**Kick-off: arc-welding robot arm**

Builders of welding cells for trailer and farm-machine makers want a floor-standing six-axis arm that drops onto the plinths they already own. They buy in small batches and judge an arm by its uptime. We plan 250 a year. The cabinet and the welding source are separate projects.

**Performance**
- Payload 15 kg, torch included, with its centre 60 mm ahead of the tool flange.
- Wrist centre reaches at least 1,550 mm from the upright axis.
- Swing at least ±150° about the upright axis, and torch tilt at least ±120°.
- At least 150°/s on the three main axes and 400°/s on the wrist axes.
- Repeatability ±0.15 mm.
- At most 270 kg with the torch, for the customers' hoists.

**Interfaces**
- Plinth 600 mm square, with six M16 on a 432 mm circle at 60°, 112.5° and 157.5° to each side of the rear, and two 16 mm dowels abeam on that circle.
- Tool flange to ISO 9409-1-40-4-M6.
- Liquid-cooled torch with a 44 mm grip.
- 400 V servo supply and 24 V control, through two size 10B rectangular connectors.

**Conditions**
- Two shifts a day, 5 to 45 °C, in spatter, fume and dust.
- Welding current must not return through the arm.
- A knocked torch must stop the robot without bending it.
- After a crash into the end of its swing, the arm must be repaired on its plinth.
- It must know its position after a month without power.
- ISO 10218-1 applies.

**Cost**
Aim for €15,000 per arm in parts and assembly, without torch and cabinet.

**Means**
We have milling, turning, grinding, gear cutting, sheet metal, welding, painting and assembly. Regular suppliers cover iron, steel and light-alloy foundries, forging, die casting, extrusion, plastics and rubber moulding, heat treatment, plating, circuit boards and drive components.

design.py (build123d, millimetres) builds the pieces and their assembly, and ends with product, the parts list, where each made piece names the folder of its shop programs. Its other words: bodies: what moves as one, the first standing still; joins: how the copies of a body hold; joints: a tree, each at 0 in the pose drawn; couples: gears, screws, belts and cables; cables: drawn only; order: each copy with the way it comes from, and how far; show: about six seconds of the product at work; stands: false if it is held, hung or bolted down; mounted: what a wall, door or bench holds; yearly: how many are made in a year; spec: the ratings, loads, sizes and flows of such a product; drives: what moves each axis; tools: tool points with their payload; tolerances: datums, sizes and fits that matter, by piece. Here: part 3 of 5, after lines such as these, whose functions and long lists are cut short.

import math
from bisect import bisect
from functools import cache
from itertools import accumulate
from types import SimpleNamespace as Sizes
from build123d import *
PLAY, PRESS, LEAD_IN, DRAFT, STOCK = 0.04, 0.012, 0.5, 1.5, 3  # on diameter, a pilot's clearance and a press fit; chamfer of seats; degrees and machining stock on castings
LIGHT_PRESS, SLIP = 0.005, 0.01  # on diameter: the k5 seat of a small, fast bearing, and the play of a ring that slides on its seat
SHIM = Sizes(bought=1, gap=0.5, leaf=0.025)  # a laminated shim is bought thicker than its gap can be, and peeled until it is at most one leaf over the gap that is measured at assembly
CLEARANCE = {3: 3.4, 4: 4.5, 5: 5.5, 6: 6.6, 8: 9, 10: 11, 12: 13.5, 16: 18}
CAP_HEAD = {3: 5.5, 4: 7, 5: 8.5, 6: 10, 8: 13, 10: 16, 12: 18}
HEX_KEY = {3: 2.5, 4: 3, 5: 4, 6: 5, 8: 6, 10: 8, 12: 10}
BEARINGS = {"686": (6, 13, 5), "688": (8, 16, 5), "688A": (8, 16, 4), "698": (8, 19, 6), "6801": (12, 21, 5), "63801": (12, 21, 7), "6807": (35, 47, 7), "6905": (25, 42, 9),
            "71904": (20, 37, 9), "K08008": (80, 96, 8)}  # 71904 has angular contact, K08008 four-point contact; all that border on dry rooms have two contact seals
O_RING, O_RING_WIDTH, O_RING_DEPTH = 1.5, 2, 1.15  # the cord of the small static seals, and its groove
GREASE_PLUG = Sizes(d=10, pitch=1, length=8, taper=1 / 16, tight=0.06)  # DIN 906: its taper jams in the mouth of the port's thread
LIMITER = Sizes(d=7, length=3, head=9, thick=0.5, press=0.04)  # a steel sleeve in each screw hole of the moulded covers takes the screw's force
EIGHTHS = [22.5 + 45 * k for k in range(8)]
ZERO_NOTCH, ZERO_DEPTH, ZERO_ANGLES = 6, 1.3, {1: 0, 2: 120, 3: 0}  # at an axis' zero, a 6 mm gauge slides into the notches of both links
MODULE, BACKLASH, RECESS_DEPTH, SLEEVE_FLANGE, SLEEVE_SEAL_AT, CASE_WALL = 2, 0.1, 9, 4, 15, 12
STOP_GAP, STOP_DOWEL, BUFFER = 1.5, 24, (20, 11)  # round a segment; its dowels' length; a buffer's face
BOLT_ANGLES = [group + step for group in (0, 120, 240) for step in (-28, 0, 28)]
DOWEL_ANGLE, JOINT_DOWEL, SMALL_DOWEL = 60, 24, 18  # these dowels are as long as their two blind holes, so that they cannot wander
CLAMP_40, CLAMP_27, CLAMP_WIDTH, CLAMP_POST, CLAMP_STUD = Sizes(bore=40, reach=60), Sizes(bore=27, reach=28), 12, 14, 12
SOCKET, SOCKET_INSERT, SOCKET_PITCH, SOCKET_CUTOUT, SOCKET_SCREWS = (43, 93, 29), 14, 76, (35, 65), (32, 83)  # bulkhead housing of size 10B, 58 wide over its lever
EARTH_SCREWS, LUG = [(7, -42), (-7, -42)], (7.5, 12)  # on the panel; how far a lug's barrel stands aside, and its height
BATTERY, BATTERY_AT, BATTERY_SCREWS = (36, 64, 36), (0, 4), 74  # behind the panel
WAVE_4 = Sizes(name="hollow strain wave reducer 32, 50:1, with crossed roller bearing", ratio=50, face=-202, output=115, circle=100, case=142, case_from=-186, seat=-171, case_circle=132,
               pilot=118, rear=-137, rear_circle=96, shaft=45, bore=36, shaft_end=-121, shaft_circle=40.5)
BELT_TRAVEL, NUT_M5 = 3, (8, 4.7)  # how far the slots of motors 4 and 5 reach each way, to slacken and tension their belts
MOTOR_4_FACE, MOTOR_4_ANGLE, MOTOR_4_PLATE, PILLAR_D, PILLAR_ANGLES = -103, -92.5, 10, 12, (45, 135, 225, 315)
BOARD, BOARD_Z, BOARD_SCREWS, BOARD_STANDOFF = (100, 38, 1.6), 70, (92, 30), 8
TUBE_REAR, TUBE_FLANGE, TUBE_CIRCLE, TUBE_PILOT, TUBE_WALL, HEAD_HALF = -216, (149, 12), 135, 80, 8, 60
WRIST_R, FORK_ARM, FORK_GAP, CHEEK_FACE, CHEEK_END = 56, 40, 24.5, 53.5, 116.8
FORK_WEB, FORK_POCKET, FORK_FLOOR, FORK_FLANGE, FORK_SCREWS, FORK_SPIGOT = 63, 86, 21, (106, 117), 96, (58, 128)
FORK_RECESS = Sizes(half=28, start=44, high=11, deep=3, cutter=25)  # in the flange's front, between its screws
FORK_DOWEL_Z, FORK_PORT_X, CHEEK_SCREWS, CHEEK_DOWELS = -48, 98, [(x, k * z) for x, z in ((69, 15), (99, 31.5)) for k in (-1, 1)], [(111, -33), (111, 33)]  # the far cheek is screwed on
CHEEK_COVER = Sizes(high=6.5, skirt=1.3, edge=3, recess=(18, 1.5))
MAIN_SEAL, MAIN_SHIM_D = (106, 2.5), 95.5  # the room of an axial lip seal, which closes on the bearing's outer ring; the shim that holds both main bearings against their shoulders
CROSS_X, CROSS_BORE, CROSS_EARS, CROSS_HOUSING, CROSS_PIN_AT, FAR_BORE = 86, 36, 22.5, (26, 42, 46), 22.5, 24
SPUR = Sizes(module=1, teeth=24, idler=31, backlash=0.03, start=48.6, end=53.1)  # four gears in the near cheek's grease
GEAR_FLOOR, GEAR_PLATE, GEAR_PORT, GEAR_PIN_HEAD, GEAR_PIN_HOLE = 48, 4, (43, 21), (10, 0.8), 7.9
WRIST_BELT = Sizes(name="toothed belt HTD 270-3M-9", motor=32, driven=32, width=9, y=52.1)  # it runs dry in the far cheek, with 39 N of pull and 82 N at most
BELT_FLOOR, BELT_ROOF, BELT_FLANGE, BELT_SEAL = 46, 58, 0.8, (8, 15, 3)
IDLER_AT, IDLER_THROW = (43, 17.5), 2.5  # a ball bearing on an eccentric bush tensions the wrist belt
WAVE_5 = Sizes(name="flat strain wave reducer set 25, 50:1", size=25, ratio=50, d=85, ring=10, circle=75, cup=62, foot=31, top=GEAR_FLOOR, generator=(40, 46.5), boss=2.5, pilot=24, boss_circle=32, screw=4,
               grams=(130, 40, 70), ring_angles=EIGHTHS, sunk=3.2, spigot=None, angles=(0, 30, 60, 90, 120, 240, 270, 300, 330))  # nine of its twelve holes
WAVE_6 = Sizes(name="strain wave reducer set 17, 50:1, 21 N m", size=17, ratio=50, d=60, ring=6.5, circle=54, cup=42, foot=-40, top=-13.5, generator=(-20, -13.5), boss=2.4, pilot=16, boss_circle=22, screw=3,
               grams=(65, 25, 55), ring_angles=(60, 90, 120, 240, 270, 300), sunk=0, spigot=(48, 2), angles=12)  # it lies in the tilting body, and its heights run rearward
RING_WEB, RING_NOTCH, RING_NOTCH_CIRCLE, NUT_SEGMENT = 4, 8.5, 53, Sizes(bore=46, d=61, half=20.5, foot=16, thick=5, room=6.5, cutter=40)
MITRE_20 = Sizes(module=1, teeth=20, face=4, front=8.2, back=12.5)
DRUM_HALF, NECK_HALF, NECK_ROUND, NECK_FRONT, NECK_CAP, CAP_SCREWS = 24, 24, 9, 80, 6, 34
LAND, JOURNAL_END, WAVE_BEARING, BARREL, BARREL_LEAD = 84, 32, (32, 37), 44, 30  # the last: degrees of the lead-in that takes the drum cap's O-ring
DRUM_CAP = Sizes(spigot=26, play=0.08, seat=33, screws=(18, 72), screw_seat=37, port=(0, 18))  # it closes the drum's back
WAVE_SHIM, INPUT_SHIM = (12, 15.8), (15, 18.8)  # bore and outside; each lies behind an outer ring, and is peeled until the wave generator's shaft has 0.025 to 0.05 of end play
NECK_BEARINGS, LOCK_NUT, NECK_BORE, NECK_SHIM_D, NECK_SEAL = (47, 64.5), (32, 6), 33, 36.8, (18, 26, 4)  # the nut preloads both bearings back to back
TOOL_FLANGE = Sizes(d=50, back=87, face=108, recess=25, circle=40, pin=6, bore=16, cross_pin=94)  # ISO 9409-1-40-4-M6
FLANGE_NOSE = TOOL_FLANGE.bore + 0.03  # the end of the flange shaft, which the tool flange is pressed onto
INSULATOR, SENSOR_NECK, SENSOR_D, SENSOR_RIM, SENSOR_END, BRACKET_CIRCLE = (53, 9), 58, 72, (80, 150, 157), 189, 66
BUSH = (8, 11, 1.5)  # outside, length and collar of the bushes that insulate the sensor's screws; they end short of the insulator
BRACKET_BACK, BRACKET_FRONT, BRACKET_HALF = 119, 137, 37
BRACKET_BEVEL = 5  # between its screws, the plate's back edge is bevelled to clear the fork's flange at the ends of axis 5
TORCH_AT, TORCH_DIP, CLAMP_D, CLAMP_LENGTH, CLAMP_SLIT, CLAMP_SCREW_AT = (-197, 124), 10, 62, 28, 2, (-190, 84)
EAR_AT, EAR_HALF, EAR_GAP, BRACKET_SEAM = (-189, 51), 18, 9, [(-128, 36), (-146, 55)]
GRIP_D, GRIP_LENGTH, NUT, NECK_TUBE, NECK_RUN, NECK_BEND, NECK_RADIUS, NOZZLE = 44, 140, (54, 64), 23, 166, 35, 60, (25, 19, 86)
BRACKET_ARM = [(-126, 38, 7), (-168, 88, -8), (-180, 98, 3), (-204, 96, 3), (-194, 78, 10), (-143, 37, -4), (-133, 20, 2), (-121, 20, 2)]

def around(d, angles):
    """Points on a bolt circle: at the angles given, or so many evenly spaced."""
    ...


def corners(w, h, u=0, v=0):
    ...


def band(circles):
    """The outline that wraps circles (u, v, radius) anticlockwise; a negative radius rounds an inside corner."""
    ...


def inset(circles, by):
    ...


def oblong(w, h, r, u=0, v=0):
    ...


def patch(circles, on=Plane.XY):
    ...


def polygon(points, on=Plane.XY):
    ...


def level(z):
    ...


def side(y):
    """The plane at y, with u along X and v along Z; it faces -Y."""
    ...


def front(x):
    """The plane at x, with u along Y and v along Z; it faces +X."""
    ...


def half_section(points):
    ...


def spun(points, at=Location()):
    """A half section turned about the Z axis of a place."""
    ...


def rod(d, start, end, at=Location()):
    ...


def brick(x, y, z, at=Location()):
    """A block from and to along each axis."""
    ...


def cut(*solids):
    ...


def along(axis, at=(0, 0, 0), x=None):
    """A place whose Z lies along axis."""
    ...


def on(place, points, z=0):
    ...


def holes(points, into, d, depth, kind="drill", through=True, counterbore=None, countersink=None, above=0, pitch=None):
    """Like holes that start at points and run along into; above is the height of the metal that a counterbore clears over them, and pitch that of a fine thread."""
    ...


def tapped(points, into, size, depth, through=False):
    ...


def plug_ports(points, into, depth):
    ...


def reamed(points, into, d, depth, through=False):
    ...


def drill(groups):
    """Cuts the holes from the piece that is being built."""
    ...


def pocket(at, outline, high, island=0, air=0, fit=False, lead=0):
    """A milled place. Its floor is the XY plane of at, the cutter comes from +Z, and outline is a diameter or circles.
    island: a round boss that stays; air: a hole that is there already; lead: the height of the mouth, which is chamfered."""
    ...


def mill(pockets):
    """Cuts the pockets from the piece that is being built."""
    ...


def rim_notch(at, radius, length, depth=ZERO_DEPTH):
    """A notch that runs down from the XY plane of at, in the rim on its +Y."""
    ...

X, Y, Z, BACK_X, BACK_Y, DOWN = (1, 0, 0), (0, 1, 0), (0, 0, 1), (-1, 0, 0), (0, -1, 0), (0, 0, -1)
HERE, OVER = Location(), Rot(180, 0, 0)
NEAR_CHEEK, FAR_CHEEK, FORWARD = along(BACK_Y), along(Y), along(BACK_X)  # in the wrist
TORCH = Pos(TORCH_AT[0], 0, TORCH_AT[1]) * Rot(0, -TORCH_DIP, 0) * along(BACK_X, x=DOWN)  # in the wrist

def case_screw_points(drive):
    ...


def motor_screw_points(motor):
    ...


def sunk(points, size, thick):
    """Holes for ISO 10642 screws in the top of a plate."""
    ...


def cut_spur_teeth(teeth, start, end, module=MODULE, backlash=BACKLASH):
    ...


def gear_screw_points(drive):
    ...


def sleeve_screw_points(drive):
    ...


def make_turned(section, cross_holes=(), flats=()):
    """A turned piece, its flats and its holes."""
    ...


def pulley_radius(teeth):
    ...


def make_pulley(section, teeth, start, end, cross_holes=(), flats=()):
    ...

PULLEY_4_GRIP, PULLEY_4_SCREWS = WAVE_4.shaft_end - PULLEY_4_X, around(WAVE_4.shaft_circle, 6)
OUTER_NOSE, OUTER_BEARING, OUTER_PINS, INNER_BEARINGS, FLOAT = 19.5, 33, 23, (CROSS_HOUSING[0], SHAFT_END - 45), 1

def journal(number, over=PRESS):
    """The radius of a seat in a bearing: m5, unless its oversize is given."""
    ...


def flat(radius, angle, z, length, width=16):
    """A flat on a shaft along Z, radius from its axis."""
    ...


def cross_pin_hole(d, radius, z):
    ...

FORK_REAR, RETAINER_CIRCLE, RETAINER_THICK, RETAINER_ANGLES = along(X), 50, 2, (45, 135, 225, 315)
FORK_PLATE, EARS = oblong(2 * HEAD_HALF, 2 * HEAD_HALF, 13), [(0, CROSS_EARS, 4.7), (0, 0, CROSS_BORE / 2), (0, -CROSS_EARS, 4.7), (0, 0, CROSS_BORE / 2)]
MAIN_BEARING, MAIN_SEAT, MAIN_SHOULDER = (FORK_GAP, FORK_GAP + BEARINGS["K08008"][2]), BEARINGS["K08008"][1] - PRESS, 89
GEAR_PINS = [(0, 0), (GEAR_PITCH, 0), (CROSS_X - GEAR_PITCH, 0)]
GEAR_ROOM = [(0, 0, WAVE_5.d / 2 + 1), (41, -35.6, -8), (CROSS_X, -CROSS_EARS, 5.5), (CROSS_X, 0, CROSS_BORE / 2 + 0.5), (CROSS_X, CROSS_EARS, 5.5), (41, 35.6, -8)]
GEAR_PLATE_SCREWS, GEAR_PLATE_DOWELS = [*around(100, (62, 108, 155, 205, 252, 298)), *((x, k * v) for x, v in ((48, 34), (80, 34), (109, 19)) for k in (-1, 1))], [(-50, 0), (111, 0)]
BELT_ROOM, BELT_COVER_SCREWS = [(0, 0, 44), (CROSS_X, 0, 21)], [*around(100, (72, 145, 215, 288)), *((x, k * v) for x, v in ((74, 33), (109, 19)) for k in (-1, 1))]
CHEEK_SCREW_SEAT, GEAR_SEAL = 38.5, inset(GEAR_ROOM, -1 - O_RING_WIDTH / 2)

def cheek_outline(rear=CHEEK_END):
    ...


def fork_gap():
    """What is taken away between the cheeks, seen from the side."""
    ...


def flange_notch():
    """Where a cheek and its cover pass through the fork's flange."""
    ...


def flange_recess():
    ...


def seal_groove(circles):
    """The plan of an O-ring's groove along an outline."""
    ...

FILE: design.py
def fork_pockets():
    floor, inside, (seal, deep), width = WAVE_5.top - WAVE_5.ring, FAR_CHEEK * Pos(0, 0, -FORK_GAP), MAIN_SEAL, BEARINGS["K08008"][2]
    return [pocket(NEAR_CHEEK * Pos(0, 0, floor), WAVE_5.d, WAVE_5.ring + 0.5, fit=True, lead=WAVE_5.ring), pocket(NEAR_CHEEK * Pos(0, 0, FORK_GAP - 1), WAVE_5.cup + 4, floor - FORK_GAP + 1.5),
            pocket(NEAR_CHEEK * Pos(CROSS_X, 0, CROSS_HOUSING[1]), inset(EARS, -0.3), GEAR_FLOOR - CROSS_HOUSING[1] + 0.5), pocket(NEAR_CHEEK * Pos(CROSS_X, 0, -0.5), CROSS_BORE, CROSS_HOUSING[1] + 1, fit=True),
            pocket(inside * Pos(0, 0, -deep), seal, deep + 0.5, air=WAVE_5.cup), pocket(inside * Pos(0, 0, -width), MAIN_SEAT, width - deep + 0.5, air=WAVE_5.cup, fit=True, lead=width - deep),
            pocket(inside * Pos(0, 0, -width - 0.5), MAIN_SHOULDER, 1, air=WAVE_5.cup), rim_notch(inside, WRIST_R, 8),
            pocket(FAR_CHEEK * Pos(CROSS_X, 0, -0.5), FAR_BORE, FORK_GAP + 1), pocket(FAR_CHEEK * Pos(CROSS_X, 0, FORK_GAP - O_RING_DEPTH), FAR_BORE + 2 * O_RING_WIDTH, O_RING_DEPTH + 0.5),
            pocket(FORK_REAR * Pos(0, 0, CROSS_X), CROSS_BORE - 1, 50), pocket(FORK_REAR * Pos(0, 0, CROSS_X + OUTER_BEARING), BEARINGS["6905"][1], 10, fit=True, lead=FORK_SPIGOT[1] - CROSS_X - OUTER_BEARING)]


def fork_holes():
    thick, ring = FORK_FLANGE[1] - FORK_FLANGE[0], WAVE_5.top - WAVE_5.ring
    return [tapped(on(NEAR_CHEEK, GEAR_PLATE_SCREWS, CHEEK_FACE), Y, 3, 8), reamed(on(NEAR_CHEEK, GEAR_PLATE_DOWELS, CHEEK_FACE), Y, 3, 6),
            tapped(on(NEAR_CHEEK, [(CROSS_X, k * CROSS_EARS) for k in (-1, 1)], CROSS_HOUSING[1]), Y, 3, 8),
            reamed(on(FAR_CHEEK, CHEEK_DOWELS, FORK_GAP), BACK_Y, 6, SMALL_DOWEL / 2), holes(on(FORK_REAR, corners(FORK_SCREWS, FORK_SCREWS), FORK_FLANGE[1]), BACK_X, CLEARANCE[6], thick + 1),
            tapped(on(FORK_REAR, around(RETAINER_CIRCLE, RETAINER_ANGLES), FORK_SPIGOT[1]), BACK_X, 3, 7), holes([(FORK_FLANGE[1], 0, 33)], BACK_X, 7, FORK_FLANGE[1] - FORK_POCKET + 1),
            reamed([(FORK_FLANGE[1], 0, FORK_DOWEL_Z)], BACK_X, 6, 5), plug_ports([(FORK_PORT_X, 0, -FORK_ARM)], Z, FORK_ARM - CROSS_BORE / 2 + 2),
            tapped(on(FAR_CHEEK, CHEEK_SCREWS, FORK_GAP), BACK_Y, 6, 13), tapped(on(NEAR_CHEEK, around(WAVE_5.circle, WAVE_5.ring_angles), ring), Y, 3, ring - MAIN_BEARING[1], True)]


def make_fork():
    (flange, joint), (spigot, end), recess = FORK_FLANGE, FORK_SPIGOT, FORK_RECESS
    with BuildPart() as fork:
        extrude(patch(cheek_outline(joint - 2), side(FORK_GAP)), FORK_GAP + CHEEK_FACE, dir=BACK_Y)
        extrude(patch(FORK_PLATE, front(flange)), joint - flange, dir=X)
        add(spun([(0, joint), ((spigot - PLAY) / 2, joint), ((spigot - PLAY) / 2, end, LEAD_IN), (0, end)], FORK_REAR))
        extrude(patch(fork_gap(), side(FORK_GAP)), 2 * FORK_GAP, dir=BACK_Y, mode=Mode.SUBTRACT)
        for face, outward in ((FORK_GAP, Y), (-CHEEK_FACE, BACK_Y)):
            extrude(patch(flange_notch(), side(face)), HEAD_HALF, dir=outward, mode=Mode.SUBTRACT)
        for sign in (-1, 1):
            extrude(patch(flange_recess(), level(sign * recess.start)), recess.high, dir=(0, 0, sign), mode=Mode.SUBTRACT)
        extrude(patch(GEAR_ROOM, side(-GEAR_FLOOR)), CHEEK_FACE - GEAR_FLOOR, dir=BACK_Y, mode=Mode.SUBTRACT)
        extrude(side(-CHEEK_FACE) * seal_groove(GEAR_SEAL), O_RING_DEPTH, dir=Y, mode=Mode.SUBTRACT)
        mill(fork_pockets())
        drill(fork_holes())
    return fork.part


def retainer_holes():
    return [holes(on(HERE, around(RETAINER_CIRCLE, RETAINER_ANGLES), RETAINER_THICK), DOWN, CLEARANCE[3], RETAINER_THICK)]


def make_bearing_retainer():
    with BuildPart() as ring:
        with BuildSketch():
            Circle(FORK_SPIGOT[0] / 2 - 0.5)
            Circle(BEARINGS["6905"][1] / 2 - 3, mode=Mode.SUBTRACT)
        extrude(amount=RETAINER_THICK)
        drill(retainer_holes())
    return ring.part


# ---------------------------------------------------------------- In the cheeks; Z is the distance from the wrist's middle plane
BELT_SHAFTS, CENTRE_BOSS, SHIM_SEAT = [(0, 0), (CROSS_X, 0)], 24, MAIN_BEARING[1] + SHIM.gap


def bearing_pair_pockets(at=HERE, mouth=CROSS_HOUSING[0]):
    """The seats of a cross shaft's two bearings, and the bore between them; mouth: where the inner seat begins."""
    (start, _, end), (_, seat, width) = CROSS_HOUSING, BEARINGS["698"]
    return [pocket(at * Pos(0, 0, end - width), seat, width + 1, fit=True, lead=width), pocket(at * Pos(0, 0, start + width) * OVER, seat, start + width - mouth + 1, fit=True, lead=start + width - mouth),
            pocket(at * Pos(0, 0, start + width - 0.5), BELT_SEAL[1], end - start - 2 * width + 1, fit=True)]


def far_cheek_pockets():
    seal, deep = MAIN_SEAL
    return [pocket(Pos(0, 0, BELT_FLOOR), BELT_ROOM, CHEEK_FACE - BELT_FLOOR + 0.5), pocket(Pos(0, 0, CROSS_HOUSING[0]) * OVER, CENTRE_BOSS + 6, CROSS_HOUSING[0] - FORK_GAP + 0.5),
            pocket(Pos(0, 0, FORK_GAP + deep) * OVER, seal, deep + 0.5, island=CENTRE_BOSS), pocket(Pos(0, 0, SHIM_SEAT + 0.5) * OVER, MAIN_SHOULDER, SHIM_SEAT - FORK_GAP - deep + 1, island=CENTRE_BOSS),
            *bearing_pair_pockets(), *bearing_pair_pockets(Pos(CROSS_X, 0), FORK_GAP)]


def far_cheek_holes():
    return [holes(on(HERE, CHEEK_SCREWS, CHEEK_FACE), DOWN, CLEARANCE[6], CHEEK_FACE - FORK_GAP, counterbore=(CAP_HEAD[6] + 1, CHEEK_FACE - CHEEK_SCREW_SEAT)), reamed(on(HERE, CHEEK_DOWELS, FORK_GAP), Z, 6, SMALL_DOWEL / 2),
            tapped(on(HERE, BELT_COVER_SCREWS, CHEEK_FACE), DOWN, 3, 7), tapped(on(Pos(*IDLER_AT), [(-IDLER_THROW, 0)], BELT_FLOOR), DOWN, 3, 8)]


def make_far_cheek():
    seat, mouth = MAIN_SEAT / 2, FORK_GAP + MAIN_SEAL[1]
    with BuildPart() as cheek:
        extrude(patch(cheek_outline(), level(FORK_GAP)), CHEEK_FACE - FORK_GAP, dir=Z)
        mill(far_cheek_pockets())
        revolve(half_section([(seat - 5, mouth), (seat + LEAD_IN, mouth), (seat, mouth + LEAD_IN), (seat, SHIM_SEAT), (seat - 5, SHIM_SEAT)]), Axis.Z, mode=Mode.SUBTRACT)  # the main bearing's seat
        drill(far_cheek_holes())
    return cheek.part


def gear_plate_holes():
    return [sunk(GEAR_PLATE_SCREWS, 3, GEAR_PLATE), reamed(on(HERE, GEAR_PLATE_DOWELS, GEAR_PLATE), DOWN, 3, GEAR_PLATE, True),
            reamed(on(HERE, GEAR_PINS, GEAR_PLATE), DOWN, GEAR_PIN_HOLE, GEAR_PLATE, True), plug_ports(on(HERE, [GEAR_PORT], GEAR_PLATE), DOWN, GEAR_PLATE)]


def make_gear_plate():
    """It closes the near cheek's grease room, and carries the idlers and the wave generator's outer bearing."""
    with BuildPart() as plate:
        extrude(patch(inset(cheek_outline(), CHEEK_COVER.skirt + 0.2)), GEAR_PLATE, dir=Z)
        drill(gear_plate_holes())
    return plate.part


def cheek_cover_pockets():
    d, deep = CHEEK_COVER.recess
    return [pocket(Pos(0, 0, CHEEK_COVER.high - deep), d, deep + 0.5), pocket(Pos(0, 0, GEAR_PLATE) * OVER, inset(cheek_outline(), CHEEK_COVER.skirt), GEAR_PLATE + 0.1)]


def cheek_cover_holes():
    high, wall, deep = CHEEK_COVER.high, CHEEK_COVER.high - GEAR_PLATE, CHEEK_COVER.recess[1]
    return [holes(on(HERE, GEAR_PINS[2:], high), DOWN, CLEARANCE[4], wall, countersink=2.24 * 4), holes([(CROSS_X, 0, high)], DOWN, 2.5, 1, through=False),
            holes([(0, 0, high - deep)], DOWN, CLEARANCE[4], wall - deep)]


def belt_cover_pockets():
    return [pocket(Pos(0, 0, BELT_ROOF - CHEEK_FACE) * OVER, BELT_ROOM, BELT_ROOF - CHEEK_FACE + 0.1)]


def belt_cover_holes():
    return [sunk(BELT_COVER_SCREWS, 3, CHEEK_COVER.high)]


def make_side_cover(pockets, screw_holes):
    with BuildPart() as cover:
        extrude(patch(cheek_outline()), CHEEK_COVER.high, dir=Z)
        fillet(cover.edges().group_by(Axis.Z)[-1], CHEEK_COVER.edge)
        mill(pockets)
        drill(screw_holes)
    return cover.part


def make_cheek_cover():
    return make_side_cover(cheek_cover_pockets(), cheek_cover_holes())


def make_belt_cover():
    return make_side_cover(belt_cover_pockets(), belt_cover_holes())


def cross_housing_holes():
    return [holes([(0, k * CROSS_EARS, CROSS_HOUSING[2]) for k in (-1, 1)], DOWN, CLEARANCE[3], CROSS_HOUSING[2] - CROSS_HOUSING[1])]


def make_cross_housing():
    start, ears, end = CROSS_HOUSING
    with BuildPart() as housing:
        revolve(half_section([(0, start), ((CROSS_BORE - PLAY) / 2, start, LEAD_IN), ((CROSS_BORE - PLAY) / 2, end), (0, end)]), Axis.Z)
        extrude(patch(EARS, level(ears)), end - ears, dir=Z)
        mill(bearing_pair_pockets())
        drill(cross_housing_holes())
    return housing.part


def spur_rim(teeth):
    tip = SPUR.module * (teeth + 2) / 2
    return [(tip, SPUR.start, 0.2), (tip, SPUR.end, 0.2)]


def make_spur_gear(section, teeth, cross_holes=(), flats=()):
    with BuildPart() as gear:
        add(make_turned(section, cross_holes, flats))
        cut_spur_teeth(teeth, SPUR.start, SPUR.end, SPUR.module, SPUR.backlash)
    return gear.part


def cross_stem(top):
    """The journal that carries a pinned mitre gear and runs in two bearings, and its shoulder."""
    shoulder = CROSS_HOUSING[2]
    return [(0, 14), (journal("698"), 14, LEAD_IN), (journal("698"), shoulder), (5.5, shoulder), (5.5, top)]


def cross_shaft_holes():
    return cross_pin_hole(3, journal("698"), CROSS_PIN_AT)


def cross_shaft_section():
    return [*cross_stem(SPUR.start), *spur_rim(SPUR.teeth), (0, SPUR.end)]


def make_cross_shaft():
    return make_spur_gear(cross_shaft_section(), SPUR.teeth, cross_shaft_holes())


GEAR_BEARING = SPUR.end - BEARINGS["688A"][2]


def idler_gear_section():
    bore = (BEARINGS["688A"][1] - PRESS) / 2
    return [(bore, SPUR.start, 0.3), *spur_rim(SPUR.idler), (bore, SPUR.end, 0.3)]


def make_idler_gear():
    return make_spur_gear(idler_gear_section(), SPUR.idler)


def gear_pin_section():
    """The bearing's inner ring, whose load stands still, slides onto it; its end is pressed into the gear plate."""
    (head, thick), shank, plug, top = GEAR_PIN_HEAD, journal("688A", -SLIP), GEAR_PIN_HOLE / 2 + 0.015, CHEEK_FACE + GEAR_PLATE
    return [(0, GEAR_BEARING - thick), (head / 2, GEAR_BEARING - thick, 0.2), (head / 2, GEAR_BEARING), (shank, GEAR_BEARING), (shank, SPUR.end), (plug, CHEEK_FACE), (plug, top, LEAD_IN), (0, top)]


def gear_pin_holes():
    """A blind thread for a screw of the cover, or for a puller."""
    return [tapped([(0, 0, CHEEK_FACE + GEAR_PLATE)], DOWN, 4, 4.6)]


def make_gear_pin():
    return make_turned(gear_pin_section(), gear_pin_holes())


GENERATOR_BORE, GENERATOR_FLAT = 12, 5


def wave_gear_section():
    (start, end), seat, bore, relief = WAVE_5.generator, GENERATOR_BORE / 2 - 0.01, BEARINGS["688A"][1] / 2, GEAR_BEARING - GEAR_PIN_HEAD[1] - 0.3
    return [(0, WAVE_BEARING[0]), (journal("688"), WAVE_BEARING[0], LEAD_IN), (journal("688"), start), (seat, start, 0.4), (seat, end), (10, end, 0.3), (10, SPUR.start), *spur_rim(SPUR.teeth),
            (bore, SPUR.end, 0.3), (bore, GEAR_BEARING), (6, GEAR_BEARING), (6, relief), (0, relief)]


def generator_flat(wave):
    start, end = wave.generator
    return [flat(GENERATOR_FLAT - 0.01, 0, (start + end) / 2, end - start, 9)]


def make_wave_gear():
    return make_spur_gear(wave_gear_section(), SPUR.teeth, flats=generator_flat(WAVE_5))


def generator_spacer_section():
    """It keeps the wave generator against its shoulder, and bears on the bearing's inner ring only."""
    bore, start, end = (BEARINGS["688"][0] + 0.1) / 2, WAVE_BEARING[1], WAVE_5.generator[0]
    return [(bore, start), (5.2, start), (5.2, start + 0.5), (7.5, start + 0.5), (7.5, end, 0.3), (bore, end, 0.3)]


def make_generator_spacer():
    return make_turned(generator_spacer_section())


BELT_TEETH = (WRIST_BELT.y - WRIST_BELT.width / 2 - 0.2, WRIST_BELT.y + WRIST_BELT.width / 2 + 0.2)


def cross_pulley_section():
    """Its flange guides the belt's inner edge, and that of the centre pulley the outer."""
    tip, (start, end) = pulley_radius(WRIST_BELT.motor), BELT_TEETH
    return [*cross_stem(start - BELT_FLANGE), (tip + 2, start - BELT_FLANGE), (tip + 2, start), (tip, start), (tip, end), (0, end)]


def make_cross_pulley():
    return make_pulley(cross_pulley_section(), WRIST_BELT.motor, *BELT_TEETH, cross_shaft_holes())


def centre_pulley_section():
    tip, (start, end) = pulley_radius(WRIST_BELT.driven), BELT_TEETH
    return [*cross_stem(start), (tip, start), (tip, end), (tip + 2, end), (tip + 2, end + BELT_FLANGE), (0, end + BELT_FLANGE)]


def make_centre_pulley():
    return make_pulley(centre_pulley_section(), WRIST_BELT.driven, BELT_TEETH[0], BELT_TEETH[1] + BELT_FLANGE, cross_shaft_holes())  # the grooves are plunged through its flange


IDLER_FOOT = WRIST_BELT.y - BEARINGS["63801"][2] / 2 - BELT_FLOOR
IDLER_HIGH = IDLER_FOOT + BEARINGS["63801"][2]


def idler_bush_section():
    return [(0, 0), (7.3, 0), (7.3, IDLER_FOOT), (journal("63801"), IDLER_FOOT), (journal("63801"), IDLER_HIGH, 0.3), (0, IDLER_HIGH)]


def idler_bush_holes():
    """The screw's hole, and one for the pin that turns the bush."""
    return [holes([(-IDLER_THROW, 0, IDLER_HIGH)], DOWN, CLEARANCE[3], IDLER_HIGH), holes([(3.5, 0, IDLER_HIGH)], DOWN, 2, 3, through=False)]


def make_idler_bush():
    return make_turned(idler_bush_section(), idler_bush_holes())


# ---------------------------------------------------------------- Tilting body, and the drive of axis 6 in it
def barrel_outline(high, wider=0):
    """The barrel's bore, drawn out upward and downward."""
    right = [(10.5, -high, 9.5), (0, 0, BARREL / 2 + wider), (10.5, high, 9.5)]
    return [*right, *((-u, -v, r) for u, v, r in right)]


BARREL_ROOM, CAP_RECESS, RING_SEAT, CAP_GROOVE = barrel_outline(21.5), barrel_outline(31.5, LEAD_IN + 0.1), WAVE_6.top - WAVE_6.ring, DRUM_CAP.spigot + 3.5
CAP_PILOT, CAP_SEAL = inset(BARREL_ROOM, DRUM_CAP.play / 2), inset(BARREL_ROOM, O_RING_DEPTH / 2)
RING_SLOT, FAR_WINDOW = [(-16, -22, 4.8), (-16, 22, 4.8)], [(-15.3, -29.2, 4.2), (8, -21.2, 12), (8, 21.2, 12), (-15.3, 29.2, 4.2)]  # the circular spline slides in through the far journal
WAVE_SHIM_SEAT, INPUT_SHIM_SEAT = WAVE_BEARING[0] - SHIM.gap, DRUM_CAP.spigot + BEARINGS["698"][2] + SHIM.gap
NUT_FACE, NUT_ROOM = RING_SEAT - RING_WEB, [(k * u, k * v, NUT_SEGMENT.cutter / 2) for k in (1, -1) for u, v in ((7, 9), (0, 11.5), (-7, 9))]


def neck_outline():
    return oblong(2 * DRUM_HALF, 2 * NECK_HALF, NECK_ROUND)


def tilt_body_pockets():
    seat, mouth, (start, end), bore = NECK_BEARINGS[0], NECK_FRONT - O_RING_DEPTH, WAVE_BEARING, BEARINGS["71904"][1]
    return [pocket(FORK_REAR * Pos(0, 0, DRUM_CAP.seat), CAP_RECESS, WRIST_R - DRUM_CAP.seat + 0.5), pocket(FORK_REAR * Pos(0, 0, RING_SEAT), BARREL_ROOM, DRUM_CAP.seat - RING_SEAT + 0.5, fit=True),
            pocket(FORK_REAR * Pos(0, 0, WAVE_6.foot - 1), BARREL, RING_SEAT - WAVE_6.foot + 1.5), pocket(FORWARD * Pos(0, 0, mouth), bore + 2 * O_RING_WIDTH, O_RING_DEPTH + 0.5),
            pocket(FORWARD * Pos(0, 0, seat), bore, mouth - seat + 0.5, fit=True, lead=mouth - seat), pocket(FORWARD * Pos(0, 0, -WAVE_6.foot), NECK_BORE, seat + WAVE_6.foot + 0.5),
            pocket(NEAR_CHEEK * Pos(0, 0, WAVE_5.foot), WAVE_5.cup + 5, end - WAVE_5.foot + 1, island=WAVE_5.pilot - 0.02, fit=True, lead=end - WAVE_5.foot),
            pocket(NEAR_CHEEK * Pos(0, 0, WAVE_SHIM_SEAT), BEARINGS["688"][1], end - WAVE_SHIM_SEAT + 1, fit=True, lead=end - WAVE_SHIM_SEAT), pocket(NEAR_CHEEK * Pos(0, 0, start - 1), WAVE_SHIM[0], 1.5),
            *(pocket(cheek * Pos(0, 0, 19), RING_SLOT, top - 18.5) for cheek, top in ((NEAR_CHEEK, end), (FAR_CHEEK, JOURNAL_END))), pocket(FAR_CHEEK * Pos(0, 0, 10), FAR_WINDOW, JOURNAL_END - 9),
            rim_notch(NEAR_CHEEK * Rot(0, 0, 180) * Pos(0, 0, DRUM_HALF), WRIST_R, 8)]


def tilt_body_undercuts():
    """The room of the nut segments, and the circular spline's pilot."""
    return [pocket(FORK_REAR * Pos(0, 0, NUT_FACE - NUT_SEGMENT.room), NUT_ROOM, NUT_SEGMENT.room),
            pocket(FORK_REAR * Pos(0, 0, NUT_FACE - 0.5), WAVE_6.spigot[0], RING_WEB + 0.6, fit=True, lead=RING_WEB + 0.5)]


def tilt_body_holes():
    return [tapped(on(NEAR_CHEEK, around(WAVE_5.boss_circle, WAVE_5.angles), WAVE_5.foot), Y, 4, 11, True), tapped(on(FORWARD, corners(CAP_SCREWS, CAP_SCREWS), NECK_FRONT), X, 3, 7)]


def barrel_holes():
    return [holes(on(FORK_REAR, around(RING_NOTCH_CIRCLE, WAVE_6.ring_angles), RING_SEAT), BACK_X, RING_NOTCH, RING_WEB), tapped(on(FORK_REAR, corners(*DRUM_CAP.screws), DRUM_CAP.seat), BACK_X, 3, 7)]


def tilt_body_profile():
    with BuildSketch(side(DRUM_HALF)) as profile:
        Circle(WRIST_R)
        with Locations((-NECK_FRONT / 2, 0)):
            Rectangle(NECK_FRONT, 2 * NECK_HALF)
        fillet([v for v in profile.vertices() if abs(abs(v.Y) - NECK_HALF) < 0.01 and v.X > 1 - NECK_FRONT], 7)
    return profile.sketch.face()


def make_tilting_body():
    trunnion = [(LAND / 2, FORK_GAP), (journal("K08008"), FORK_GAP), (journal("K08008"), JOURNAL_END, LEAD_IN), (0, JOURNAL_END)]
    with BuildPart() as body:
        extrude(tilt_body_profile(), 2 * DRUM_HALF, dir=BACK_Y)
        add(spun([*((r, -z, *more) for r, z, *more in trunnion[::-1]), *trunnion], FAR_CHEEK))
        add(rod(WAVE_5.pilot + 2, WAVE_5.foot, WAVE_BEARING[1], NEAR_CHEEK))
        cut(FORWARD * (brick((-30, 30), (-30, 30), (WRIST_R + 2, NECK_FRONT + 1)) - Solid.extrude(patch(neck_outline()), (0, 0, NECK_FRONT + 2))))
        mill(tilt_body_pockets() + tilt_body_undercuts())
        extrude(patch(inset(BARREL_ROOM, -LEAD_IN), FORWARD * Pos(0, 0, -DRUM_CAP.seat)), LEAD_IN / math.tan(math.radians(BARREL_LEAD)), taper=BARREL_LEAD, mode=Mode.SUBTRACT)
        drill(tilt_body_holes() + barrel_holes())
    return body.part


def nut_segment_holes():
    return [tapped(on(HERE, around(WAVE_6.circle, WAVE_6.ring_angles[:3]), NUT_SEGMENT.thick), DOWN, 3, NUT_SEGMENT.thick, True)]


def make_nut_segment():
    n = NUT_SEGMENT
    with BuildPart() as segment:
        with BuildSketch():
            Circle(n.d / 2)
            Circle(n.bore / 2, mode=Mode.SUBTRACT)
            with Locations((0, n.foot)):
                Rectangle(2 * n.half, n.d, align=(Align.CENTER, Align.MIN), mode=Mode.INTERSECT)
        extrude(amount=n.thick)
        drill(nut_segment_holes())
    return segment.part


def drum_cap_pockets():
    start, (_, seat, width) = DRUM_CAP.spigot, BEARINGS["698"]
    deep = INPUT_SHIM_SEAT - start
    return [pocket(Pos(0, 0, INPUT_SHIM_SEAT) * OVER, seat, deep + 1, fit=True, lead=deep), pocket(Pos(0, 0, start + width + 1) * OVER, INPUT_SHIM[0], 1.5)]


def drum_cap_holes():
    c = DRUM_CAP
    return [holes(on(HERE, corners(*c.screws), c.screw_seat), DOWN, CLEARANCE[3], c.screw_seat - c.seat, counterbore=(CAP_HEAD[3] + 1, 0), above=10),
            plug_ports(on(HERE, [c.port], c.spigot), Z, WRIST_R - c.spigot)]


def make_drum_cap():
    """Z runs rearward; its back completes the drum."""
    c = DRUM_CAP
    with BuildPart() as cap:
        extrude(patch(inset(CAP_RECESS, 0.1), level(c.seat)), WRIST_R, dir=Z)
        add(rod(2 * WRIST_R, -DRUM_HALF, DRUM_HALF, along(X)), mode=Mode.INTERSECT)
        extrude(patch(CAP_PILOT, level(c.spigot)), c.seat - c.spigot, dir=Z)
        chamfer(cap.edges().group_by(Axis.Z)[0], LEAD_IN)
        extrude(level(CAP_GROOVE) * (patch(CAP_RECESS) - patch(inset(BARREL_ROOM, O_RING_DEPTH))), O_RING_WIDTH / 2, both=True, mode=Mode.SUBTRACT)
        mill(drum_cap_pockets())
        drill(drum_cap_holes())
    return cap.part


PILOT_BEARING = WAVE_6.foot + WAVE_6.boss - BEARINGS["686"][2]


def input_shaft_section():
    """Z runs rearward: a journal in the flange shaft's head, the wave generator's seat, and the stem for the mitre gear and the rear bearing."""
    (start, end), seat, stem, nose, top = WAVE_6.generator, GENERATOR_BORE / 2 - 0.01, journal("698"), WAVE_6.foot + WAVE_6.boss, DRUM_CAP.spigot + BEARINGS["698"][2]
    return [(0, PILOT_BEARING), (journal("686"), PILOT_BEARING, LEAD_IN), (journal("686"), nose), (4, nose), (4, start - 2), (7.4, start - 2), (7.4, start), (seat, start), (seat, end, 0.4), (stem, end),
            (stem, top, LEAD_IN), (0, top)]


def make_input_shaft():
    return make_turned(input_shaft_section(), cross_shaft_holes(), generator_flat(WAVE_6))


def input_sleeve_section():
    """It keeps the wave generator against its collar."""
    bore, start, end = (BEARINGS["698"][0] + 0.1) / 2, WAVE_6.generator[1], MITRE_20.front
    return [(bore, start, 0.3), (7.4, start, 0.3), (7.4, start + 1.5), (5.5, start + 1.5), (5.5, end), (bore, end, 0.3)]


def make_input_sleeve():
    return make_turned(input_sleeve_section())


# ---------------------------------------------------------------- Neck and tool flange; Z runs forward
NECK_END_BEARING = NECK_BEARINGS[1] + BEARINGS["71904"][2]
CAP_SPIGOT, FLANGE_THREAD, FLANGE_HEAD = NECK_FRONT - NECK_END_BEARING - SHIM.gap, (BEARINGS["71904"][0], 1, NECK_END_BEARING - 2, NECK_FRONT), 28  # the cap's spigot clamps the outer rings through a shim


def neck_cap_pockets():
    shaft, seat, width = NECK_SEAL
    return [pocket(OVER, NECK_BORE, CAP_SPIGOT + 1), pocket(Pos(0, 0, width + 0.5) * OVER, seat, width + 1, fit=True, lead=width + 0.5), pocket(Pos(0, 0, NECK_CAP + 0.5) * OVER, shaft + 1, 2.5),
            rim_notch(Pos(0, 0, NECK_CAP), NECK_HALF, NECK_CAP + 0.5)]


def neck_cap_holes():
    return [sunk(corners(CAP_SCREWS, CAP_SCREWS), 3, NECK_CAP)]


def make_neck_cap():
    pilot = (BEARINGS["71904"][1] - PLAY) / 2
    with BuildPart() as cap:
        extrude(patch(neck_outline()), NECK_CAP, dir=Z)
        revolve(half_section([(0, -CAP_SPIGOT), (pilot, -CAP_SPIGOT, LEAD_IN), (pilot, 0), (0, 0)]), Axis.Z)
        mill(neck_cap_pockets())
        drill(neck_cap_holes())
    return cap.part


def bearing_spacer_section():
    outside, start, end = (BEARINGS["71904"][1] - PLAY) / 2, NECK_BEARINGS[0] + BEARINGS["71904"][2], NECK_BEARINGS[1]
    return [(15.5, start, 0.3), (outside, start, 0.3), (outside, end, 0.3), (15.5, end, 0.3)]


def make_bearing_spacer():
    return make_turned(bearing_spacer_section())


def flange_shaft_section():
    head, back, seat, shoulder = -WAVE_6.foot, -WAVE_6.foot - WAVE_6.boss, -PILOT_BEARING, NECK_BEARINGS[0]
    (thread, _, start, stop), bore, pilot, nose, end = FLANGE_THREAD, BEARINGS["686"][1] / 2, WAVE_6.pilot / 2 - 0.01, FLANGE_NOSE / 2, TOOL_FLANGE.face - 7
    return [(0, seat + 1), (5, seat + 1), (5, seat), (bore, seat), (bore, back, 0.3), (pilot, back, 0.3), (pilot, head), (FLANGE_HEAD / 2, head, 0.3), (FLANGE_HEAD / 2, shoulder - 0.5), (12.5, shoulder - 0.5),
            (12.5, shoulder), (journal("71904"), shoulder), (journal("71904"), start - 0.5), (thread / 2, start), (thread / 2, stop, 0.7), (NECK_SEAL[0] / 2, stop), (NECK_SEAL[0] / 2, TOOL_FLANGE.back, 0.3),
            (nose, TOOL_FLANGE.back), (nose, end, LEAD_IN), (0, end)]


def flange_shaft_holes():
    return [tapped(on(HERE, around(WAVE_6.boss_circle, WAVE_6.angles), -WAVE_6.foot), Z, WAVE_6.screw, 4.4), *cross_pin_hole(6, FLANGE_NOSE / 2, TOOL_FLANGE.cross_pin)]


def make_flange_shaft():
    return make_turned(flange_shaft_section(), flange_shaft_holes())


def tool_flange_section():
    f = TOOL_FLANGE
    return [(f.bore / 2, f.back, LEAD_IN), (f.d / 2, f.back, 1), (f.d / 2, f.face, LEAD_IN), (f.recess / 2, f.face, LEAD_IN), (f.recess / 2, f.face - 6), (f.bore / 2, f.face - 6)]


TOOL_SCREWS, TOOL_PIN = around(TOOL_FLANGE.circle, (45, 135, 225, 315)), around(TOOL_FLANGE.circle, [270])


def tool_flange_holes():
    f = TOOL_FLANGE
    return [tapped(on(HERE, TOOL_SCREWS, f.face), DOWN, 6, 11), reamed(on(HERE, TOOL_PIN, f.face), DOWN, f.pin, 7), *cross_pin_hole(6, f.d / 2, f.cross_pin)]


def tool_flange_notch():
    return [rim_notch(Pos(0, 0, TOOL_FLANGE.back) * Rot(0, 180, 0), TOOL_FLANGE.d / 2, 8, TOOL_FLANGE.d / 2 - NECK_HALF + ZERO_DEPTH)]


def make_tool_flange():
    return make_turned(tool_flange_section(), tool_flange_holes(), tool_flange_notch())


SENSOR_BACK, RECESS_FIT = TOOL_FLANGE.face + INSULATOR[1], (TOOL_FLANGE.recess - 0.1) / 2


def insulator_section():
    face, recess = TOOL_FLANGE.face, TOOL_FLANGE.recess / 2
    return [(0, face - 4), (RECESS_FIT, face - 4, LEAD_IN), (RECESS_FIT, face), (INSULATOR[0] / 2, face, 0.5), (INSULATOR[0] / 2, SENSOR_BACK, 0.5), (recess, SENSOR_BACK, LEAD_IN), (recess, SENSOR_BACK - 4), (0, SENSOR_BACK - 4)]


def insulator_holes():
    return [holes(on(HERE, TOOL_SCREWS, SENSOR_BACK), DOWN, CLEARANCE[6], INSULATOR[1]), holes(on(HERE, TOOL_PIN, SENSOR_BACK), DOWN, TOOL_FLANGE.pin + 0.1, INSULATOR[1])]


def make_insulator():
    return make_turned(insulator_section(), insulator_holes())


# ---------------------------------------------------------------- Torch bracket
BRACKET_SCREWS, BRACKET_PLATE = around(BRACKET_CIRCLE, (45, 135, 225, 315)), [(0, 0, BRACKET_HALF), (26, 32, 8), (-26, 32, 8)]

@cache
def bracket_body():
    (x, z), (corner, end), half, edge, back = EAR_AT, BRACKET_SEAM, 26, BRACKET_HALF + 1, BRACKET_BACK - 1.5
    bevel = half_section([(edge - BRACKET_BEVEL - 2, back), (edge, back), (edge, back + BRACKET_BEVEL + 2)])
    with BuildPart() as body:
        extrude(patch(BRACKET_PLATE, front(-BRACKET_FRONT - 1)), BRACKET_FRONT - BRACKET_BACK + 1.5, dir=X)
        extrude(front(corner[0]) * (patch(inset(BRACKET_PLATE, -1)) - patch(inset(BRACKET_PLATE, 0.5))), 0.5, both=True, mode=Mode.SUBTRACT)
        for angle in (0, 90, 180):
            extrude(FORWARD * Rot(0, 0, angle) * bevel, 2 * BRACKET_HALF, both=True, mode=Mode.SUBTRACT)
        extrude(patch(BRACKET_ARM, side(half)), 2 * half, dir=BACK_Y)
        add(spun([(0, -CLAMP_LENGTH / 2), (CLAMP_D / 2, -CLAMP_LENGTH / 2, 1.5), (CLAMP_D / 2, CLAMP_LENGTH / 2, 1.5), (0, CLAMP_LENGTH / 2)], TORCH))
        for sign in (-1, 1):
            extrude(patch([(x, z, 8), (x + 14, z + 2, 7), (x + 10, z + 22, 4), (x - 5, z + 26, 4)], side(sign * EAR_GAP)), EAR_HALF - EAR_GAP, dir=(0, sign, 0))
            extrude(patch([(corner[0] - 5, corner[1] + 5, 0.5), (*end, 0.5)], side(sign * half)), 0.5, dir=(0, -sign, 0), mode=Mode.SUBTRACT)
    return body.part


def bracket_cores(beyond=0):
    return [rod(SENSOR_NECK - 3, BRACKET_BACK - 2 - beyond, BRACKET_FRONT + 2, FORWARD), rod(GRIP_D - 8, -beyond - 20, 20, along(X, TORCH.position))]


def bracket_pockets():
    thick = BRACKET_FRONT - BRACKET_BACK
    return [pocket(FORWARD * Pos(0, 0, BRACKET_FRONT), SENSOR_D + 2, 3), pocket(FORWARD * Pos(0, 0, BRACKET_BACK - 2), SENSOR_NECK + PLAY, thick + 3, air=SENSOR_NECK - 3, fit=True),
            pocket(TORCH * Pos(0, 0, -CLAMP_LENGTH / 2 - 0.5), GRIP_D, CLAMP_LENGTH + 1, air=GRIP_D - 14, fit=True, lead=CLAMP_LENGTH + 0.5)]


SLIT_AT, SLIT_D = (-216, 72), 100  # the slitting saw's last place


def bracket_holes():
    """The sensor's screws, the ears that take a tie of the hose package, and the clamp's screw."""
    return [holes(on(FORWARD, BRACKET_SCREWS, BRACKET_BACK - 0.5), BACK_X, CLEARANCE[4], BRACKET_FRONT - BRACKET_BACK + 1), holes(on(side(EAR_HALF).location, [EAR_AT]), BACK_Y, 5, 2 * EAR_HALF),
            holes(on(side(EAR_HALF).location, [CLAMP_SCREW_AT]), BACK_Y, CLEARANCE[6], EAR_HALF, counterbore=(11, 0), above=9), tapped(on(side(0).location, [CLAMP_SCREW_AT]), BACK_Y, 6, 19)]


def make_torch_bracket():
    with BuildPart() as bracket:
        add(bracket_body())
        cut(*bracket_cores())
        mill(bracket_pockets())
        cut(rod(SLIT_D, -CLAMP_SLIT / 2, CLAMP_SLIT / 2, along(Y, (SLIT_AT[0], 0, SLIT_AT[1]))))
        drill(bracket_holes())
    return bracket.part


# ---------------------------------------------------------------- Bought parts
def hexagon(across, z, deep):
    return Solid.extrude(polygon(around(across / math.cos(math.pi / 6), 6), level(z)), (0, 0, -deep))


@cache
def make_screw(standard, size, length):
    r, head = size / 2, CAP_HEAD[size] / 2
    top, key, shape = {"ISO4762": (size, HEX_KEY[size], [(r, 0), (head, 0), (head, size, size / 10)]),
                       "ISO10642": (0, 0.62 * size, [(r, -0.62 * size), (1.12 * size, 0)]),
                       "ISO7380": (0.55 * size, 0.62 * size, [(r, 0), (0.95 * size, 0), (0.95 * size, 0.1 * size), (0.72 * size, 0.38 * size), (0.4 * size, 0.55 * size)]),
                       "ISO4026": (0, size / 2, [(r, 0)])}[standard]
    with BuildPart() as screw:
        revolve(half_section([(0, -length), (r, -length, size / 10), *shape, (0, top)]), Axis.Z)
        cut(hexagon(key, top, 0.45 * size))
    return screw.part


def make_ring(bore, outside, width):
    with BuildPart() as ring:
        with BuildSketch():
            Circle(outside / 2)
            if bore:
                Circle(bore / 2, mode=Mode.SUBTRACT)
        extrude(amount=width)
    return ring.part


def make_shim(bore, outside, end_play=False):
    """As it is peeled for a gap of the nominal size."""
    return make_ring(bore, outside, SHIM.gap + (-SHIM.leaf if end_play else SHIM.leaf))


def make_bearing_ring(number, outer):
    bore, outside, width = BEARINGS[number]
    race = bore + 0.32 * (outside - bore)
    return make_ring(race + 0.4, outside, width) if outer else make_ring(bore, race, width)


def make_lip_seal(shaft, outside, width):
    r, rim = shaft / 2, outside / 2
    return make_turned([(rim, 0), (rim, width, 0.4), (r + 0.8, width), (r - 0.2, 0.3 * width), (r + 0.6, 0.1 * width), (r + 1.8, 0.3 * width), (r + 1.8, width - 1.4), (rim - 1.2, width - 1.4), (rim - 1.2, 0)])


def make_o_ring(bore, cord):
    with BuildPart() as ring:
        Torus((bore + cord) / 2, cord / 2)
    return ring.part


def make_laid_o_ring(circles):
    """An O-ring that follows an outline."""
    path = band(circles)
    with BuildPart() as ring:
        with BuildSketch(Plane(path @ 0, z_dir=path % 0)):
            Circle(O_RING / 2)
        sweep(path=path)
    return ring.part


def make_axial_seal():
    """Its back lies at Z = 0, and its lip presses on the drum's side."""
    bore, rim, lip = MAIN_SEAT / 2, MAIN_SEAL[0] / 2, DRUM_HALF - FORK_GAP - MAIN_SEAL[1] - 0.2
    return make_turned([(bore, 0), (bore, -2), (bore + 1.2, -2), (bore + 3.2, lip), (bore + 3.8, lip), (bore + 2, -1.2), (rim - 0.8, -1.2), (rim - 0.8, -2), (rim, -2), (rim, 0)])


def make_buffer(drive):
    with BuildPart() as buffer:
        Box(BUFFER[0], drive.stop.buffer, BUFFER[1], align=(Align.MIN, Align.CENTER, Align.MIN))
    return buffer.part


def make_lock_nut():
    (outside, width), bore = LOCK_NUT, FLANGE_THREAD[0] / 2
    with BuildPart() as nut:
        revolve(half_section([(bore, 0), (12.5, 0), (outside / 2, 1.5), (outside / 2, width), (bore, width)]), Axis.Z)
        with PolarLocations(outside / 2, 4):
            Box(4, 4, 2 * width, mode=Mode.SUBTRACT)
    return nut.part


def make_battery():
    with BuildPart() as pack:
        extrude(patch(oblong(*BATTERY[:2], 4)), BATTERY[2], dir=Z)
        extrude(patch([(0, k * BATTERY_SCREWS / 2, 5) for k in (-1, 1)]), 2, dir=Z)
        drill([holes(on(HERE, around(BATTERY_SCREWS, (90, 270)), 2), DOWN, CLEARANCE[4], 2)])
    return pack.part


def make_grease_plug():
    top, length = (GREASE_PLUG.d + GREASE_PLUG.tight) / 2, GREASE_PLUG.length
    with BuildPart() as plug:
        revolve(half_section([(0, -length), (top - GREASE_PLUG.taper * length / 2, -length, 0.6), (top, 0), (0, 0)]), Axis.Z)
        cut(hexagon(5, 0, 4))
    return plug.part


def make_diamond_pin(d, length):
    """Its lower half is pressed in. Its head bears on two lands, along Y, and leaves room along X for the scatter of the holes' distance."""
    shank, head, half = (d + PRESS) / 2, (d - PLAY) / 2, length / 2
    with BuildPart() as dowel:
        revolve(half_section([(0, 0), (shank, 0, d / 20), (shank, half), (head, half), (head, length, d / 10), (0, length)]), Axis.Z)
        with BuildSketch(level(half)):
            Circle(d)
            Polygon((0.35 * d, 0), (0, 0.7 * d), (-0.35 * d, 0), (0, -0.7 * d), mode=Mode.SUBTRACT)
        extrude(amount=half, mode=Mode.SUBTRACT)
    return dowel.part


def make_limiter():
    bore, outside, head, top = CLEARANCE[5] / 2, (LIMITER.d + LIMITER.press) / 2, LIMITER.head / 2, LIMITER.length + LIMITER.thick
    return make_turned([(bore, 0), (outside, 0, 0.2), (outside, LIMITER.length), (head, LIMITER.length), (head, top), (bore, top)])


def make_nut():
    across, high = NUT_M5
    with BuildPart() as nut:
        add(hexagon(across, high, high))
        cut(rod(5, 0, high))
    return nut.part


def make_earth_lug():
    aside, high = LUG
    with BuildPart() as lug:
        extrude(patch([(0, 0, 4.2), (aside, 0, 2.6)]), 1, dir=Z)
        add(rod(5, 1, high, Pos(aside, 0)))
        cut(rod(4.3, 0, 1))
    return lug.part


def make_harness_clamp(size):
    """The harness runs along X, and the stud points to -Z."""
    with BuildPart() as clamp:
        add(rod(size.bore + 5, -CLAMP_WIDTH / 2, CLAMP_WIDTH / 2, along(X)))
        add(hexagon(CLAMP_POST - 1, 0, size.reach))
        add(rod(8, -size.reach - CLAMP_STUD, -size.reach))
        cut(rod(size.bore, -CLAMP_WIDTH, CLAMP_WIDTH, along(X)))
    return clamp.part


def make_insulating_bush():
    return make_turned([(3.1, -BUSH[1]), (BUSH[0] / 2, -BUSH[1]), (BUSH[0] / 2, 0), (5.5, 0), (5.5, BUSH[2]), (3.1, BUSH[2])])


def make_standoff():
    with BuildPart() as standoff:
        add(hexagon(5.5, BOARD_STANDOFF, BOARD_STANDOFF))
        add(rod(3, -6, 0))
        cut(rod(3, BOARD_STANDOFF - 6, BOARD_STANDOFF))
    return standoff.part


def make_socket():
    w, h, high = SOCKET
    with BuildPart() as socket:
        extrude(patch(oblong(w, h, 5)), 4, dir=Z)
        extrude(patch(oblong(w - 2, h - 20, 6)), high, dir=Z)
        extrude(patch(oblong(w - 8, h - 26, 3), level(high - 12)), 12, dir=Z, mode=Mode.SUBTRACT)
        extrude(patch(oblong(w - 16, h - 34, 2), level(-SOCKET_INSERT)), high + SOCKET_INSERT - 4, dir=Z)
        for sign in (-1, 1):
            add(rod(6, w / 2 - 2, w / 2 + 3, along((sign, 0, 0), (0, 0, high - 8))))
        drill([holes(on(HERE, corners(*SOCKET_SCREWS), 4), DOWN, CLEARANCE[4], 4)])
    return socket.part


def octagon(motor, start, end):
    return Solid.extrude(polygon(around(motor.side / math.cos(math.pi / 8), EIGHTHS), level(start)), (0, 0, end - start))


def plug_seats(motor):
    """Where the power plug and the encoder plug screw on."""
    return [Pos((motor.side + plug.d) / 2 + 1, k * (plug.d + 1) / 2, plug.d + 2 - motor.length) for k, plug in zip((1, -1), motor.plugs)]


def make_stator(motor):
    back = motor.brake + motor.encoder - motor.length
    with BuildPart() as stator:
        extrude(patch(oblong(motor.side, motor.side, motor.side / 8)), motor.flange, dir=DOWN)
        add(octagon(motor, back, -motor.flange))
        add(spun([(0, 0), (motor.pilot / 2 - 0.01, 0), (motor.pilot / 2 - 0.01, motor.pilot_high, LEAD_IN), (0, motor.pilot_high)]))
        cut(rod(motor.rotor + 1, back, -motor.flange - 6), rod(motor.shaft + 0.1, back, motor.pilot_high))
        drill([holes(on(HERE, motor_screw_points(motor), -motor.flange), Z, CLEARANCE[motor.screw], motor.flange)])
    return stator.part


def make_brake(motor):
    with BuildPart() as brake:
        add(octagon(motor, motor.encoder - motor.length, motor.brake + motor.encoder - motor.length))
        cut(rod(motor.shaft + 0.1, -motor.length, 0))
    return brake.part


def make_encoder(motor):
    with BuildPart() as encoder:
        add(octagon(motor, -motor.length, motor.encoder - motor.length))
        cut(rod(motor.rotor, 4 - motor.length, 0))
        for plug, at in zip(motor.plugs, plug_seats(motor)):
            add(brick((-plug.d / 2 - 4, plug.d / 2), (-plug.d / 2, plug.d / 2), (-plug.d, 0), at))
            add(rod(plug.d - 3, 0, 7, at))
    return encoder.part


def make_rotor(motor):
    back, r = motor.brake + motor.encoder - motor.length, motor.shaft / 2
    with BuildPart() as rotor:
        revolve(half_section([(0, 10 - motor.length), (r, 10 - motor.length), (r, back + 0.5), (motor.rotor / 2, back + 0.5), (motor.rotor / 2, -motor.flange - 6.5), (r, -motor.flange - 6.5),
                              (r, motor.shaft_length, LEAD_IN), (0, motor.shaft_length)]), Axis.Z)
        if motor.key:
            add(brick((0, motor.key[1]), (-motor.key[0] / 2, motor.key[0] / 2), (9, motor.shaft_length - 2)))
        else:
            cut(brick((r - 1, r + 1), (-r, r), (6, motor.shaft_length)))
    return rotor.part


def make_plug(plug):
    r, length = plug.d / 2, plug.length
    return make_turned([(r - 1.5, 0), (r, 0), (r, 0.4 * length), (r - 1, 0.4 * length), (r - 1, 0.8 * length), (0.7 * r, length), (0, length), (0, 7), (r - 1.5, 7)])


def reducer_case_holes(drive):
    return [holes(on(HERE, case_screw_points(drive), drive.output_high), Z, CLEARANCE[drive.case_screw], drive.case_end - drive.output_high, counterbore=(CAP_HEAD[drive.case_screw] + 1, drive.case_screw + 1)),
            reamed(on(Rot(0, 0, drive.stop.at), around(drive.case_circle, drive.stop.dowels), drive.output_high), Z, drive.dowel, STOP_DOWEL / 2 + 1)]


def make_reducer_case(drive):
    bore, hub, pilot, groove = drive.output / 2 + 0.1, drive.input / 2 + 0.1, drive.pilot / 2 - 0.01, drive.case_end + 3
    return make_turned([(bore, drive.output_high), (drive.case / 2, drive.output_high, 1), (drive.case / 2, drive.case_end, 1), (pilot, drive.case_end), (pilot, groove), (pilot - 1.5, groove), (pilot - 1.5, groove + 2.8),
                        (pilot, groove + 2.8), (pilot, drive.pilot_end, 1), (hub, drive.pilot_end), (hub, drive.pilot_end - 2), (pilot - 8, drive.pilot_end - 2), (pilot - 8, drive.case_end - 6),
                        (bore, drive.case_end - 6)], reducer_case_holes(drive))


def reducer_output_holes(drive):
    return [tapped(on(HERE, around(drive.bolt_circle, BOLT_ANGLES)), Z, drive.bolt, 2 * drive.bolt + 2), reamed(on(HERE, around(drive.bolt_circle, [DOWEL_ANGLE])), Z, drive.dowel, JOINT_DOWEL / 2),
            tapped(on(HERE, sleeve_screw_points(drive), RECESS_DEPTH), Z, 4, 8)]


def make_reducer_output(drive):
    rim, back, bore, step, end = drive.output / 2, drive.pilot / 2 - 8.1, drive.input / 2 + 0.1, drive.case_end - 6.1, drive.pilot_end - 2.1
    groove = [(drive.sleeve / 2 + r, SLEEVE_SEAL_AT + z) for r, z in ((0.5, 1.4), (1.55, 1.4), (1.55, -1.4), (0.5, -1.4))]
    return make_turned([(drive.recess / 2, 0, LEAD_IN), (rim, 0, 1), (rim, step), (back, step), (back, end), (bore + 6, end), (bore + 6, end - 8), (bore, end - 8), (bore, 20), (drive.sleeve / 2 + 0.5, 20),
                        *groove, (drive.sleeve / 2 + 0.5, RECESS_DEPTH), (drive.recess / 2, RECESS_DEPTH)], reducer_output_holes(drive))


def reducer_input_holes(drive):
    return [tapped(on(HERE, gear_screw_points(drive), drive.gear_from + 4), DOWN, drive.gear_screw, 12)]


def make_reducer_input(drive):
    r, collar, top = drive.input / 2 - 0.01, drive.pilot_end - 2.1, drive.gear_from + 4
    return make_turned([(drive.bore / 2, 20.2), (r, 20.2), (r, collar - 7.9), (r + 6, collar - 7.9), (r + 6, collar), (r, collar), (r, top, LEAD_IN), (drive.bore / 2, top)], reducer_input_holes(drive))


def wave_4_case_holes():
    return [holes(on(HERE, around(WAVE_4.case_circle, range(15, 360, 30)), WAVE_4.case_from), Z, CLEARANCE[5], WAVE_4.seat - WAVE_4.case_from), tapped(on(HERE, around(WAVE_4.rear_circle, PILLAR_ANGLES), WAVE_4.rear), DOWN, 5, 10)]


def make_wave_4_case():
    w = WAVE_4
    return make_turned([(45, w.case_from), (w.case / 2, w.case_from, 0.5), (w.case / 2, w.seat), (w.pilot / 2 - 0.01, w.seat), (w.pilot / 2 - 0.01, w.rear, 1), (w.shaft / 2 + 0.1, w.rear), (w.shaft / 2 + 0.1, w.rear - 14), (45, w.rear - 14)],
                       wave_4_case_holes())


def wave_4_output_holes():
    return [tapped(on(HERE, around(WAVE_4.circle, 12), WAVE_4.face), Z, 5, 10)]


def make_wave_4_output():
    w = WAVE_4
    return make_turned([(w.shaft / 2 + 0.1, w.face), (w.output / 2, w.face, LEAD_IN), (w.output / 2, w.case_from - 0.2), (44.9, w.case_from - 0.2), (44.9, w.rear - 14.2), (40, w.rear - 14.2), (40, w.case_from), (w.shaft / 2 + 0.1, w.case_from)],
                       wave_4_output_holes())


def wave_4_generator_holes():
    return [tapped(on(HERE, PULLEY_4_SCREWS, WAVE_4.shaft_end), DOWN, 3, 6)]


def make_wave_4_generator():
    w = WAVE_4
    r = w.shaft / 2 - 0.01
    return make_turned([(w.bore / 2, w.face + 3), (r, w.face + 3), (r, w.rear - 30), (39.9, w.rear - 30), (39.9, w.rear - 14.4), (r, w.rear - 14.4), (r, w.shaft_end, LEAD_IN), (w.bore / 2, w.shaft_end)],
                       wave_4_generator_holes())


def make_circular_spline(wave):
    start, bore, outside = wave.top - wave.ring, wave.cup / 2 + 0.1, wave.d / 2 - 0.01
    foot = [(bore, start)]
    if wave.spigot:
        spigot, end = (wave.spigot[0] - SLIP) / 2, start - wave.spigot[1]
        foot = [(bore, end), (spigot, end, 0.2), (spigot, start)]
    return make_turned([*foot, (outside, start, 0.3), (outside, wave.top), (bore, wave.top)],
                       [holes(on(HERE, around(wave.circle, wave.ring_angles), wave.top), DOWN, CLEARANCE[3], wave.ring, counterbore=wave.sunk and (6, wave.sunk))])


def make_flexspline(wave):
    cup, boss, top = wave.cup / 2, wave.boss_circle / 2 + wave.screw, wave.foot + wave.boss
    return make_turned([(wave.pilot / 2, wave.foot), (boss, wave.foot), (boss, top - 0.8), (cup, top - 0.8, 0.3), (cup, wave.top - 0.3), (cup - 0.8, wave.top - 0.3), (cup - 0.8, top), (wave.pilot / 2, top)],
                       [holes(on(HERE, around(wave.boss_circle, 12), top), DOWN, CLEARANCE[wave.screw], wave.boss)])


def make_wave_generator(wave):
    start, end = wave.generator
    with BuildPart() as generator:
        with BuildSketch(level(start)):
            Circle(wave.cup / 2 - 0.9)
            Circle(GENERATOR_BORE / 2, mode=Mode.SUBTRACT)
            with Locations((GENERATOR_FLAT + 2, 0)):
                Rectangle(4, 10)
        extrude(amount=end - start)
    return generator.part
